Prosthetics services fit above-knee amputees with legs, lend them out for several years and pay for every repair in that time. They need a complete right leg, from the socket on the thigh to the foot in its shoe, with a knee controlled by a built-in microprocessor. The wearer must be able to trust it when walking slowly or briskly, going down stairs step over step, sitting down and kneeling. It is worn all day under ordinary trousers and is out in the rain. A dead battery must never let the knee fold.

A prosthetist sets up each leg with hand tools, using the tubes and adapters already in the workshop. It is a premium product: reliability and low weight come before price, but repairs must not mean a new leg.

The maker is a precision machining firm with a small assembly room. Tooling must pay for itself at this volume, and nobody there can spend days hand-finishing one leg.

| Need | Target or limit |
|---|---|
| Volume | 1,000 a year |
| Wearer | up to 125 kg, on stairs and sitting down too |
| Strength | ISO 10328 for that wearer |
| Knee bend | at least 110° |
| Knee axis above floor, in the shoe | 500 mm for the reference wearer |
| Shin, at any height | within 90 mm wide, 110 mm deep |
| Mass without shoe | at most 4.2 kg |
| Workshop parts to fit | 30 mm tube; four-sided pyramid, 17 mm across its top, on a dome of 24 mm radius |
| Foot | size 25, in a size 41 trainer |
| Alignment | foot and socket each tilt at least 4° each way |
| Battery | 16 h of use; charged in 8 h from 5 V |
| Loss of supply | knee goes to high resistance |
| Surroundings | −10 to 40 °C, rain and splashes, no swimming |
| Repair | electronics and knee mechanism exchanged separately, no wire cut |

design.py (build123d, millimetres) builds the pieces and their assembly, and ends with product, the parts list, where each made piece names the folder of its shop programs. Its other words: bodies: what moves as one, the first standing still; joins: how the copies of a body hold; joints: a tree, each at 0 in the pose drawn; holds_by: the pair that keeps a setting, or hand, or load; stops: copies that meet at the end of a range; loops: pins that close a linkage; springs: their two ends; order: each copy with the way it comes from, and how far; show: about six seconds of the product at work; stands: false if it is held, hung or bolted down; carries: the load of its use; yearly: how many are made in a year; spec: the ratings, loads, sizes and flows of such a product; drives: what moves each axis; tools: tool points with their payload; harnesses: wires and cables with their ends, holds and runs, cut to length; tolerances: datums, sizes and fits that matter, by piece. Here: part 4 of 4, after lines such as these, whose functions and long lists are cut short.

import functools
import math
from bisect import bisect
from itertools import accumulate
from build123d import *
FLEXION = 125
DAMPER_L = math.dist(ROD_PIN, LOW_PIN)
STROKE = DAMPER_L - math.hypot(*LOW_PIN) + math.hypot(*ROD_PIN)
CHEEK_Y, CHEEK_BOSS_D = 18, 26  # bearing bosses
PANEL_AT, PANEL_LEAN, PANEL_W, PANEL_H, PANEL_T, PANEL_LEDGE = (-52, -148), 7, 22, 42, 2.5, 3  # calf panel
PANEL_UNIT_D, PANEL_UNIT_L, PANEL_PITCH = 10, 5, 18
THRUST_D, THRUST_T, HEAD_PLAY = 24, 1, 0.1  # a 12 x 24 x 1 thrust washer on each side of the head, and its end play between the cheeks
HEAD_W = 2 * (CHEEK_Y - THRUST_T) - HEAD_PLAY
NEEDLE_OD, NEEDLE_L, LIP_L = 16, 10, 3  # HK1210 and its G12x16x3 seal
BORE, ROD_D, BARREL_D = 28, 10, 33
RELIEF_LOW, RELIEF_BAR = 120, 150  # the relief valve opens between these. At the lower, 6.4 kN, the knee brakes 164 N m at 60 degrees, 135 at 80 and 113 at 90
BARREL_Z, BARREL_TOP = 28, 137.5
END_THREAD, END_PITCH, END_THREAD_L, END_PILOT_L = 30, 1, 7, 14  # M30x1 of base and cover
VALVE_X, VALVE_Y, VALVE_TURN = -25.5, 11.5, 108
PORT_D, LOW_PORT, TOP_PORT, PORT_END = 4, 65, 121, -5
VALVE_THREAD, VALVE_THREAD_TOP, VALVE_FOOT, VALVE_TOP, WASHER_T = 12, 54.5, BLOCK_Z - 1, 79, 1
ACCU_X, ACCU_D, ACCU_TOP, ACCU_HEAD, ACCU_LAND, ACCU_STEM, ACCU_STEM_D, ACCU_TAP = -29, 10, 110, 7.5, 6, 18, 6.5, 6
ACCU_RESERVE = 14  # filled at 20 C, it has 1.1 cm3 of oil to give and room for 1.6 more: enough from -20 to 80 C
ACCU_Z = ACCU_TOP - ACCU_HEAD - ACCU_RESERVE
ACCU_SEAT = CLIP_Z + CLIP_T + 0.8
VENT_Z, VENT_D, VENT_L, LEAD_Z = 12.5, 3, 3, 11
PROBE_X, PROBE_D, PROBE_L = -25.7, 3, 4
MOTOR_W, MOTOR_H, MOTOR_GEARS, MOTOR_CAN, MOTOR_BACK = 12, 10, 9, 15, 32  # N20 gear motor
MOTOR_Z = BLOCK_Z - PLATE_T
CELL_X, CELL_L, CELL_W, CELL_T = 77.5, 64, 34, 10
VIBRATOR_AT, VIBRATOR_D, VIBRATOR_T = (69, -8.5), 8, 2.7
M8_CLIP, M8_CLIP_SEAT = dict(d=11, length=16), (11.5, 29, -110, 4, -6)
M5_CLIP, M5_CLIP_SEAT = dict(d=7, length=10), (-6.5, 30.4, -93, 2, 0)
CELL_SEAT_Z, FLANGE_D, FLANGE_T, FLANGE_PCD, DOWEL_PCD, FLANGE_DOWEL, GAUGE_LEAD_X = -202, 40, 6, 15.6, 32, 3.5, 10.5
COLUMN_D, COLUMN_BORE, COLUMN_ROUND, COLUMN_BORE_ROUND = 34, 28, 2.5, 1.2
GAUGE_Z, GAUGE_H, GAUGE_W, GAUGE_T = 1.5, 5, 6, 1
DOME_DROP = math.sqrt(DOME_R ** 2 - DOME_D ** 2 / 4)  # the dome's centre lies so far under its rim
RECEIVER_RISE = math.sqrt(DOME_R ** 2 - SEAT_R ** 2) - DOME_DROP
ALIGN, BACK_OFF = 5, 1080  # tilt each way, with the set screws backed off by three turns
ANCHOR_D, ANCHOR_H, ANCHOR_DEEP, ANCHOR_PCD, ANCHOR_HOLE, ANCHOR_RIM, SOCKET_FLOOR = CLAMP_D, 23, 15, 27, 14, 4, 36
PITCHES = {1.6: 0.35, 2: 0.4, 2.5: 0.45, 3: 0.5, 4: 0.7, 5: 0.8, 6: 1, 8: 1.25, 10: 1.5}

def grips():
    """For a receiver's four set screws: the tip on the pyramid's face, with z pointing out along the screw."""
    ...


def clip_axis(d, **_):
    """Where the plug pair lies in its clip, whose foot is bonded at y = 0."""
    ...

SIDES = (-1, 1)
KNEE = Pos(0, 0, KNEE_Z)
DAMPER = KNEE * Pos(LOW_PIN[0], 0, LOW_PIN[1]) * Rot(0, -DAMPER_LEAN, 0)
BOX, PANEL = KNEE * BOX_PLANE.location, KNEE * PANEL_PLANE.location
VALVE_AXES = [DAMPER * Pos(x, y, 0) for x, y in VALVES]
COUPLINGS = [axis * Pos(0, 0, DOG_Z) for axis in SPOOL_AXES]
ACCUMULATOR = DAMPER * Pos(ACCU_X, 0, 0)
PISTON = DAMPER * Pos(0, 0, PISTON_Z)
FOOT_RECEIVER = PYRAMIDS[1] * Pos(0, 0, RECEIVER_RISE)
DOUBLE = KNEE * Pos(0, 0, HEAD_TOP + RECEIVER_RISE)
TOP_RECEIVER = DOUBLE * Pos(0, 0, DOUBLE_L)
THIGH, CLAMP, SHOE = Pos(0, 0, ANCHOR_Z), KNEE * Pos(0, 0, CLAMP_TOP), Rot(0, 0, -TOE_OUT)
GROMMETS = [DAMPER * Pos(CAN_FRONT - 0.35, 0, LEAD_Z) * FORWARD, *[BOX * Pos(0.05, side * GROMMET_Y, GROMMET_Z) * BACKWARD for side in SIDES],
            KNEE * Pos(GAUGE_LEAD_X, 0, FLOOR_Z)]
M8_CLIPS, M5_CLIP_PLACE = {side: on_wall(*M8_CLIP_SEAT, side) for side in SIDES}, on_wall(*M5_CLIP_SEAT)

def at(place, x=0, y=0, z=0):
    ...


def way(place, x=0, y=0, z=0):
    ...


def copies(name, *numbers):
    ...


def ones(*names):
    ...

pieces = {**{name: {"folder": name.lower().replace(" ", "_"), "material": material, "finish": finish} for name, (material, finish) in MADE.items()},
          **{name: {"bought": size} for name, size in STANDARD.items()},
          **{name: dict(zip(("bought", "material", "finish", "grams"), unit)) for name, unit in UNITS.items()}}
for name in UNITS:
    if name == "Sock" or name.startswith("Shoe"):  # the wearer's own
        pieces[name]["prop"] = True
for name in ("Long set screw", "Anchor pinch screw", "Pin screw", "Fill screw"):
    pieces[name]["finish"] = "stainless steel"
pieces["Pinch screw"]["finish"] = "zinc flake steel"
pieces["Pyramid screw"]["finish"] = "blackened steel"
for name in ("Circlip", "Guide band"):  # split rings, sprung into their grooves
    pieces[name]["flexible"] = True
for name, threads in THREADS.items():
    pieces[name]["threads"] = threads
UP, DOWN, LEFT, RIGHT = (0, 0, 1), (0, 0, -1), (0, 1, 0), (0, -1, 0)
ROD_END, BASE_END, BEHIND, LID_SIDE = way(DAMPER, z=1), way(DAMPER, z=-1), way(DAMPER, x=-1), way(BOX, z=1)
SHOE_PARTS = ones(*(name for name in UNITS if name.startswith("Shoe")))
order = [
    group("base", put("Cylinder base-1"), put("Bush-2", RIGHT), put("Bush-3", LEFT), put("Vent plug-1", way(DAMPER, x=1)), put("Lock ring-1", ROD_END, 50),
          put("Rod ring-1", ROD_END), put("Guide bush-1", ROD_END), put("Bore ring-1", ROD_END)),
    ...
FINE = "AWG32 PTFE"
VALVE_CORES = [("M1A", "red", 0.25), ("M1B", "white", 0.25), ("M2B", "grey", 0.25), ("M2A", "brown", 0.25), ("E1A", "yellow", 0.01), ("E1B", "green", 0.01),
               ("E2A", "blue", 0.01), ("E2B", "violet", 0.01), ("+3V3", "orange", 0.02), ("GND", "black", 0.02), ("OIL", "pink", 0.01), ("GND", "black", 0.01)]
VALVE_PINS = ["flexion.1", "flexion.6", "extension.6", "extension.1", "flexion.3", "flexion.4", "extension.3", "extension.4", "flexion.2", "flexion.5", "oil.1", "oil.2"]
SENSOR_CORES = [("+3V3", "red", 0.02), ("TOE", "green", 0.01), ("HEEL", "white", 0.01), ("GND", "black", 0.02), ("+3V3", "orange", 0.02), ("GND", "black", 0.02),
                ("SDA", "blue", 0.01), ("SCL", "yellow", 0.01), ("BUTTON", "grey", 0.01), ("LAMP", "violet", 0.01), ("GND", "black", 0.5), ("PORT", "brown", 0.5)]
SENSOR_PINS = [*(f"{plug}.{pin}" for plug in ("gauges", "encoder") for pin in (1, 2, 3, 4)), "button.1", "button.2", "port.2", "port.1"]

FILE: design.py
INLINES = {side: place * clip_axis(**M8_CLIP) for side, place in M8_CLIPS.items()}  # sealed plug pairs in the clips at the service windows part the housing from the damper and from the sensors
GAUGE_INLINE = M5_CLIP_PLACE * clip_axis(**M5_CLIP)  # and a third the gauged clamp


def end(on, by, place, spot, out, **words):
    return {"on": on, "by": by, "at": at(place, *spot), "out": way(place, *out), **words}


def grommet(n):
    return {"by": f"Grommet-{n}", "at": at(GROMMETS[n - 1], z=-0.7), "along": way(GROMMETS[n - 1], z=1)}


def tape(spot, along):
    return {"by": "tape", "on": "Shin frame-1", "at": at(KNEE, *spot), "along": list(along)}


def inline(side, out, other, **words):
    return end(f"Plug clip-{SIDES.index(side) + 1}", "M8 12", INLINES[side], (0, 0, 0), (0, 0, side * out), mates=f"{other}.coupling", keyed="each lies on its own side of the damper",
               mm2=0.14, **words)  # solder cups, potted behind


def housing_lead(name, ref, side, n, other, cores, **words):
    """From a socket of the main board, through grommet n, to the lower half of a plug pair."""
    return {"name": name, "after": "Plug clip-2",
            "ends": {"board": {"board": "Main board-1", "ref": ref, "after": "Board screw-1", "fitted_in_place": True, "keyed": "each lead reaches only the socket over its grommet"},
                     "coupling": inline(side, -1, other, **words)},
            "holds": {"grommet": grommet(n)},
            "runs": [["board", 14, "grommet"], {"via": ["grommet", 50, at(KNEE, 15, side * 16, -167), "coupling"], "cover": "sleeve"}],
            "wires": [[net, f"board.{k}", f"coupling.{k}", f"{FINE} {colour}", amps] for k, (net, colour, amps) in enumerate(cores, 1)]}


def fanned(cores, pins):
    return [[net, f"coupling.{k}", pin, f"{FINE} {colour}", amps] for k, ((net, colour, amps), ends) in enumerate(zip(cores, pins), 1) for pin in ends.split()]


harnesses = [
    {"name": "Cell leads", "after": "Board screw-1",
     "ends": {"cell": end("Battery-1", "lead", BOX, (CELL_X, 5, -3), (-1, 0, 0)), "board": {"board": "Main board-1", "ref": "J3"}},
     "runs": [["cell", 15, "board"]],
     "wires": [["CELL", "cell.1", "board.1", "AWG28 PTFE red", 1], ["CELL_NTC", "cell.2", "board.2", "AWG28 PTFE yellow", 0.01], ["GND", "cell.3", "board.3", "AWG28 PTFE black", 1]]},
    {"name": "Vibrator leads", "after": "Board screw-1",
     "ends": {"vibrator": end("Vibrator-1", "lead", BOX * Pos(*VIBRATOR_AT) * Rot(0, 0, 60), (VIBRATOR_D / 2, 0, -6), (1, 0, 0)), "board": {"board": "Main board-1", "ref": "J4"}},
     "runs": [["vibrator", 13, "board"]],
     "wires": [["+3V3", "vibrator.1", "board.1", f"{FINE} red", 0.07], ["BUZZ", "vibrator.2", "board.2", f"{FINE} blue", 0.07]]},
    housing_lead("Valve lead", "J1", -1, 2, "Damper", VALVE_CORES, after="@damper"),
    housing_lead("Sensor lead", "J2", 1, 3, "Sensors", SENSOR_CORES),
    {"name": "Damper", "after": "@can",
     "ends": {"coupling": inline(-1, 1, "Valve lead", after="@damper", fitted_in_place=True),
              **{name: end(f"Valve motor-{n}", "solder", VALVE_AXES[n - 1], (0, -side * MOTOR_W / 2, MOTOR_Z - MOTOR_GEARS - MOTOR_CAN - 3), (0, -side * 0.6, 0.8),
                           row=way(DAMPER, x=1), pitch=1, after="Plate screw-1") for n, name, side in ((1, "flexion", 1), (2, "extension", -1))},
              "oil": end("Thermistor-1", "lead", DAMPER, (PROBE_X, 0, MOTOR_Z - PROBE_L), (0, 0, -1), after="Plate screw-1")},
     "holds": {"grommet": grommet(1), "barrel": {"tie": "Cylinder-1", "at": at(DAMPER, 0, -BARREL_D / 2 - 2, 38), "along": ROD_END}},
     "runs": [{"via": ["coupling", 100, at(KNEE, -2, -23, -68), at(KNEE, -11, -22, -90), "barrel", 50, at(DAMPER, -5, -17, 20), at(DAMPER, -11, -7, LEAD_Z + 1), "grommet"], "cover": "sleeve"},
              # Service loops, folded between the motors, let the can come right off and hang aside.
              *(["grommet", 60, at(DAMPER, -21.3, side * 3.5, 20), at(DAMPER, -21.3, side * 4, 33), at(DAMPER, -26.5, side * 4, 35), at(DAMPER, -26, side * 3.5, 24), name]
                for name, side in (("flexion", 1), ("extension", -1))),
              ["grommet", 80, at(DAMPER, -20.5, 0, 20), at(DAMPER, -20.5, 0, 35), at(DAMPER, -23.5, 1.5, 33), at(DAMPER, -23.5, 1.5, 13), at(DAMPER, -26.5, -1, 12), at(DAMPER, -26.5, 0, 25), "oil"]],
     "wires": [*fanned(VALVE_CORES, VALVE_PINS), ["+3V3", "flexion.2", "extension.2", f"{FINE} orange", 0.01], ["GND", "flexion.5", "extension.5", f"{FINE} black", 0.01]]},
    {"name": "Gauge leads", "after": "Grommet-4",
     "ends": {"coupling": end("Small plug clip-1", "M5 4", GAUGE_INLINE, (0, 0, 0), DOWN, mates="Sensors.gauges", fitted_in_place=True, after="Plug clip-2"),
              **{name: end(f"Strain gauge-{n}", "lead", CLAMP, (side * (COLUMN_BORE / 2 - GAUGE_T), 0, GAUGE_Z + 0.5), (-side * 0.6, 0, -0.8), row=[0, 1, 0], pitch=0.7)
                 for n, name, side in ((1, "toe", 1), (2, "heel", -1))}},
     "holds": {"floor": grommet(4), "fork": {"at": at(CLAMP, GAUGE_LEAD_X), "along": UP}},
     "runs": [["coupling", 92, at(KNEE, -7, 23, -148), at(KNEE, 0, 18, -166), at(KNEE, 10, 7, -176), "floor", 24, "fork", 24, at(CLAMP, 5, 0, -6), "toe"], ["fork", 32, at(CLAMP, 0, 0, -7), "heel"]],
     "wires": fanned(SENSOR_CORES, ["toe.1 heel.1", "toe.2", "heel.2", "toe.3 heel.3"])},
    {"name": "Sensors", "after": "Plug clip-2",
     "ends": {"coupling": inline(1, 1, "Sensor lead", fitted_in_place=True),
              "encoder": {"board": "Encoder board-1", "ref": "J1", "after": "Encoder board-1", "fitted_in_place": True},
              "gauges": end("Small plug clip-1", "M5 4", GAUGE_INLINE, (0, 0, 0), UP, mates="Gauge leads.coupling"),
              **{name: end(copy, "solder", PANEL, (0, side * PANEL_PITCH / 2, PANEL_T - PANEL_UNIT_L - 0.4), (-0.95, 0, -0.3), row=way(PANEL, y=1), pitch=1.5)
                 for name, copy, side in (("button", "Button-1", 1), ("port", "Charge port-1", -1))}},
     "holds": {"fork": tape((8, 32, -62), (0, 0, 1)), "wall": tape((-19, 28, -110), (0, 0, 1)), "calf": tape((-19, 25.8, -150), (0, 0, 1))},
     "runs": [["coupling", 23, "fork", 60, at(KNEE, 12, 28, -36), at(KNEE, 6, 20, -23), "encoder"], ["fork", 42, at(KNEE, 0, 28, -50), at(KNEE, -8, 26, -57), "gauges"],
              ["fork", 85, at(KNEE, -5, 31, -52), at(KNEE, -18, 29, -75), "wall", 43, "calf", 95, at(KNEE, -28, 22.5, -176), at(KNEE, -42, 19, -156), "button"],
              ["calf", 90, at(KNEE, -29, 22, -185), at(KNEE, -42, 17, -172), "port"]],
     "wires": [*fanned(SENSOR_CORES, SENSOR_PINS), ["GND", "port.2", "button.3", f"{FINE} black", 0.01]]},
]

# Alignment: joint, the body with the pyramid and the one with the receiver, the receiver's place, the pyramid, and its four set screws
ALIGNMENTS = [("ankle alignment", "foot", "shin", FOOT_RECEIVER, "Pyramid-1", copies("Long set screw", 5, 6, 7, 8)),
              ("knee alignment", "head", "adapter", DOUBLE, "Knee pyramid-1", copies("Long set screw", 1, 2, 3, 4)),
              ("socket alignment", "adapter", "socket", TOP_RECEIVER, "Double adapter-1", copies("Long set screw", 9, 10, 11, 12))]
alignment_joints, screw_bodies = [], {}
for joint, below, above, place, pyramid, screws in ALIGNMENTS:
    names = [f"{joint.split()[0]} {side} screw" for side in ("front", "left", "rear", "right")]
    screw_bodies.update({name: [copy] for name, copy in zip(names, screws)})
    alignment_joints.append({"name": joint, "type": "ball", "on": below, "moves": above, "at": at(place, z=-RECEIVER_RISE - DOME_DROP), "axis": UP,
                             "range": {"tilt": [-ALIGN, ALIGN], "lean": [-ALIGN, ALIGN], "turn": [-1, 1]}, "after": {name: BACK_OFF for name in names}, "holds_by": [screws[0], pyramid],
                             "lifts_off": True})  # only while its screws are backed off; tightened, they draw the receiver onto the dome
    alignment_joints += [{"name": name, "type": "screw", "on": above, "moves": name, "at": at(place * grip), "axis": way(place * grip, z=1), "pitch": PITCHES[8], "range": [0, BACK_OFF]}
                         for name, grip in zip(names, grips())]  # to lock a tilt, one screw goes in past 0 as far as its opposite comes out
ALIGNED = {f"ankle alignment.{angle}": 0 for angle in ("tilt", "lean", "turn")}

product = {
    "name": "Above-knee prosthesis with a microprocessor hydraulic knee",
    "yearly": 1000,
    "stands": False,  # it is worn: the wearer's thigh holds it up
    "pieces": pieces,
    "bodies": {
        "foot": [*ones("Ankle block", "Foot keel", "Foot heel", "Foot shell", "Sock", "Pyramid", "Foot bolt", "Foot washer"),
                 *(copy for name in ("Dowel", "Keel bolt", "Heel bolt", "Heel washer", "Heel nut") for copy in copies(name, 1, 2)), *SHOE_PARTS],
        "shin": [*ones("Shin frame", "Upper insert right", "Upper insert left", "Long insert right", "Long insert left", "Encoder board", "Lower pin", "Housing tray", "Housing gasket", "Housing lid",
                       "Main board", "Battery", "Vibrator", "Calf panel", "Button", "Charge port", "Plug boot", "Gap seal", "Tube clamp", "Pinch screw", "Pylon", "Foot receiver", "Pylon ring", "Small plug clip"),
                 *(copy for name in ("Axis cap", "Needle cup", "Axle seal", "Thrust washer", "Encoder screw", "Housing screw", "Board screw", "Strain gauge", "Plug clip") for copy in copies(name, 1, 2)),
                 *copies("Lid screw", *range(1, 7)), *copies("Flange screw", 1, 2, 3, 4), *copies("Dowel", 3, 4), *copies("Pin cap", 3, 4), *copies("Pin screw", 3, 4), *copies("Grommet", 2, 3, 4)],
        "head": [*ones("Knee head", "Knee axle", "Magnet cup", "Encoder magnet", "Axle screw", "Rod pin", "Knee pyramid", "Stop pad", "Extension pad"), *copies("Pyramid screw", 1, 2, 3, 4),
                 *(copy for name in ("Needle cage", "Pin cap", "Pin screw") for copy in copies(name, 1, 2))],
        "adapter": ["Double adapter-1"],
        "socket": [*ones("Socket receiver", "Socket anchor", "Anchor pinch screw", "Socket plate", "Socket", "Liner", "Air valve"),
                   *copies("Anchor screw", 1, 2, 3, 4), *copies("Floor sleeve", 1, 2, 3, 4)],
        **screw_bodies,
        "cylinder": [*ones("Cylinder", "Cylinder base", "Lock ring", "Vent plug", "Cylinder cover", "Wiper", "Extension spring", "Sealing ring", "Fill screw", "Accumulator spring", "Accumulator washer",
                           "Circlip", "Motor plate", "Thermistor", "Motor can", "Can gasket", "Can spacer", "Can screw", "Grommet", "Ball stop", "Check stool", "Seat spacer"),
                     *(copy for name in ("Bore ring", "Rod ring", "Guide bush", "Check seat", "Check ball", "Check spring", "Valve sleeve", "Stem ring", "Thrust race",
                                         "Valve motor", "Home pin", "Plate screw") for copy in copies(name, 1, 2)),
                     *copies("Bush", 2, 3), *copies("Port plug", 1, 2, 3, 4, 5), *copies("Motor screw", 1, 2, 3, 4), *copies("Sleeve ring", 1, 2, 3, 4)],
        "rod": ones("Piston rod", "Piston", "Piston seal", "Guide band", "Relief valve", "Tail rod", "Rod eye", "Bush"),
        **{name: [f"{piece}-{n}" for piece in ("Valve spool", "Thrust cage", "Valve coupling", "Motor shaft", "Spool screw")] for n, name in ((1, "flexion spool"), (2, "extension spool"))},
        "accumulator": ones("Accumulator piston", "Accumulator ring"),
    },
    "joins": [
        # Inserts, panel and plug clips lie on adhesive film, and peel off for service.
        *([copy, "Shin frame-1", "glue"] for copy in ("Small plug clip-1", *copies("Plug clip", 1, 2))),
        *([f"{name}-1", "Shin frame-1", "glue"] for name in ("Upper insert right", "Upper insert left", "Long insert right", "Long insert left", "Calf panel")),
        ["Axis cap-1", "Upper insert right-1", "glue"], ["Axis cap-2", "Upper insert left-1", "glue"],
        *([f"{name}-{n}", host, how] for n in (1, 2) for name, host, how in (("Needle cup", "Shin frame-1", "press"), ("Axle seal", "Shin frame-1", "press"), ("Check seat", "Cylinder-1", "press"),
                                                                             ("Home pin", f"Valve sleeve-{n}", "glue"), ("Strain gauge", "Tube clamp-1", "glue"))),
        ["Stop pad-1", "Knee head-1", "glue"], ["Extension pad-1", "Knee head-1", "glue"],
        *([f"Dowel-{n}", host, "press"] for n, host in enumerate(["Ankle block-1"] * 2 + ["Tube clamp-1"] * 2, 1)),
        *([copy, "Cylinder-1", "press"] for copy in copies("Port plug", 1, 2, 3, 4, 5)),  # a ball expands each sleeve, whose ribs bite into the bore and seal
        ["Guide bush-1", "Cylinder base-1", "press"], ["Guide bush-2", "Cylinder cover-1", "press"], ["Vent plug-1", "Cylinder base-1", "press"],
        ["Bush-1", "Rod eye-1", "press"], ["Bush-2", "Cylinder base-1", "press"], ["Bush-3", "Cylinder base-1", "press"],
        ["Wiper-1", "Cylinder cover-1", "press"], ["Relief valve-1", "Piston-1", "press"],
        ["Grommet-1", "Motor can-1", "press"], ["Grommet-2", "Housing tray-1", "press"], ["Grommet-3", "Housing tray-1", "press"],
        ["Grommet-4", "Shin frame-1", "press"], ["Plug boot-1", "Encoder board-1", "glue"],  # grommets and boot are potted round their wires
        ["Magnet cup-1", "Knee axle-1", "glue"], ["Encoder magnet-1", "Magnet cup-1", "glue"],
        ["Thermistor-1", "Motor plate-1", "glue"], ["Battery-1", "Housing tray-1", "glue"], ["Vibrator-1", "Housing tray-1", "glue"],
        ["Button-1", "Calf panel-1", "glue"], ["Charge port-1", "Calf panel-1", "glue"],
        ["Tube clamp-1", "Pylon-1", "clamp"], ["Pylon-1", "Foot receiver-1", "glue"], ["Pylon ring-1", "Pylon-1", "press"],
        ["Socket anchor-1", "Socket receiver-1", "clamp"], ["Foot shell-1", "Foot heel-1", "snap"],
        # The rod's threads are tightened with strong thread-locker, and each screw in metal with a weak one that isn't listed
        ["Rod eye-1", "Piston rod-1", "glue"], ["Tail rod-1", "Piston rod-1", "glue"],
        # The plate stands on the sleeves in a bed of epoxy. Elastic sealant closes its rim, its screws' recesses and the valve hole, and the liner's lips the socket's wall.
        ["Air valve-1", "Socket-1", "glue"], *([copy, "Socket plate-1", "glue"] for copy in ("Socket-1", *copies("Anchor screw", 1, 2, 3, 4))),
        ["Liner-1", "Socket-1", "press"],  # its lips grip the wall; the suction under them holds the leg on while it is worn
    ],
    "joints": [
        {"name": "knee", "type": "hinge", "on": "shin", "moves": "head", "at": at(KNEE), "axis": RIGHT, "range": [0, FLEXION],
         "holds_by": "load"},  # the wearer moves it, and the oil behind the flexion valve holds or brakes it
        {"name": "damper pivot", "type": "hinge", "on": "shin", "moves": "cylinder", "at": at(DAMPER), "axis": LEFT},
        {"name": "piston", "type": "slide", "on": "cylinder", "moves": "rod", "at": at(PISTON), "axis": BASE_END, "range": [0, STROKE]},
        {"name": "flexion valve", "type": "hinge", "on": "cylinder", "moves": "flexion spool", "at": at(COUPLINGS[0]), "axis": ROD_END, "range": [0, VALVE_TURN]},
        {"name": "extension valve", "type": "hinge", "on": "cylinder", "moves": "extension spool", "at": at(COUPLINGS[1]), "axis": ROD_END, "range": [-VALVE_TURN, 0]},
        {"name": "accumulator", "type": "slide", "on": "cylinder", "moves": "accumulator", "at": at(ACCUMULATOR, z=ACCU_Z), "axis": ROD_END,
         "range": [ACCU_SEAT + ACCU_STEM - ACCU_Z, ACCU_RESERVE], "holds_by": "load"},
        *alignment_joints,
    ],
    "loops": [{"between": ["rod", "head"], "at": at(DAMPER, z=DAMPER_L), "axis": LEFT}],  # dead centre lies at 126 degrees, past the flexion stop
    "stops": [{"joint": "knee", "at": 0, "between": ["Extension pad-1", "Shin frame-1"]}, {"joint": "knee", "at": FLEXION, "between": ["Stop pad-1", "Shin frame-1"]},
              *({"joint": joint, "at": turn, "between": [f"Valve coupling-{n}", f"Home pin-{n}"]} for n, joint, far in ((1, "flexion valve", VALVE_TURN), (2, "extension valve", -VALVE_TURN)) for turn in (0, far))],
    "springs": [{"copy": "Extension spring-1", "from": ["cylinder", at(DAMPER, z=BARREL_Z + END_PILOT_L)], "to": ["rod", at(PISTON)]},
                {"copy": "Accumulator spring-1", "from": ["cylinder", at(ACCUMULATOR, z=ACCU_SEAT)], "to": ["accumulator", at(ACCUMULATOR, z=ACCU_Z)]}],
    # The wearer swings the knee and the damper brakes it; only the two valves have motors.
    # Stem ring and thrust bearing take about 0.005 N m at 25 bar and 0.014 at 150; the gearing keeps the setting.
    "drives": [{"joint": joint, "by": [f"Valve motor-{n}", f"Motor shaft-{n}"], "rated": 0.015, "peak": 0.06, "speed": 1200, "brake": False} for n, joint in ((1, "flexion valve"), (2, "extension valve"))],
    # The four faces that bear on the thrust washers set the knee's end play.
    "tolerances": {piece: {"features": [{"at": [0, side * y, (NEEDLE_OD + THRUST_D) / 4], "place": 0.02} for side in SIDES]}
                   for piece, y in (("Knee head", HEAD_W / 2), ("Shin frame", CHEEK_Y))},
    "harnesses": harnesses,
    "order": order,
    "show": [
        {"move": {"flexion valve": 28, "knee": 15, **ALIGNED}, "seconds": 0.6},  # heel strike: the knee yields on the metering slot
        {"move": {"knee": 3, "flexion valve": VALVE_TURN, **ALIGNED}, "seconds": 0.5},  # toe-off: free to bend
        {"move": {"knee": 65, **ALIGNED}, "seconds": 0.6},
        {"move": {"knee": 0, "extension valve": -48, "flexion valve": 28, **ALIGNED}, "seconds": 0.7},  # swing through, braked at its end
        {"move": {"extension valve": 0, **ALIGNED}, "seconds": 0.2},
        {"move": {"knee": FLEXION, **ALIGNED}, "seconds": 1.8},  # sitting down and kneeling
        {"move": {"knee": 0, "flexion valve": 0, **ALIGNED}, "seconds": 1.6},  # standing, locked against bending
    ],
    "carries": [{"on": ["Socket-1"], "newtons": 1230}],
    "tools": [{"on": "Socket-1", "at": at(THIGH, z=SOCKET_FLOOR), "payload_kg": 125}],
    "spec": {"grams": 3300,  # an estimate, without the wearer's shoe: knee 1.65 kg, socket with liner and adapters 1.0, pylon and foot 0.65
             "volts": 3.7,
             "loads": [{"in": "Cylinder-1", "bar": RELIEF_BAR}],
             "flows": [{"of": "hydraulic oil", "bar": RELIEF_BAR, "in": at(axis, 10, 0, LOW_PORT), "out": at(axis, z=VALVE_TOP + 5), "open": {joint: turn}, "shut": {joint: turn - VALVE_TURN}, "bore": 2.5}
                       for joint, axis, turn in zip(("flexion valve", "extension valve"), VALVE_AXES, (VALVE_TURN, 0))]},
}
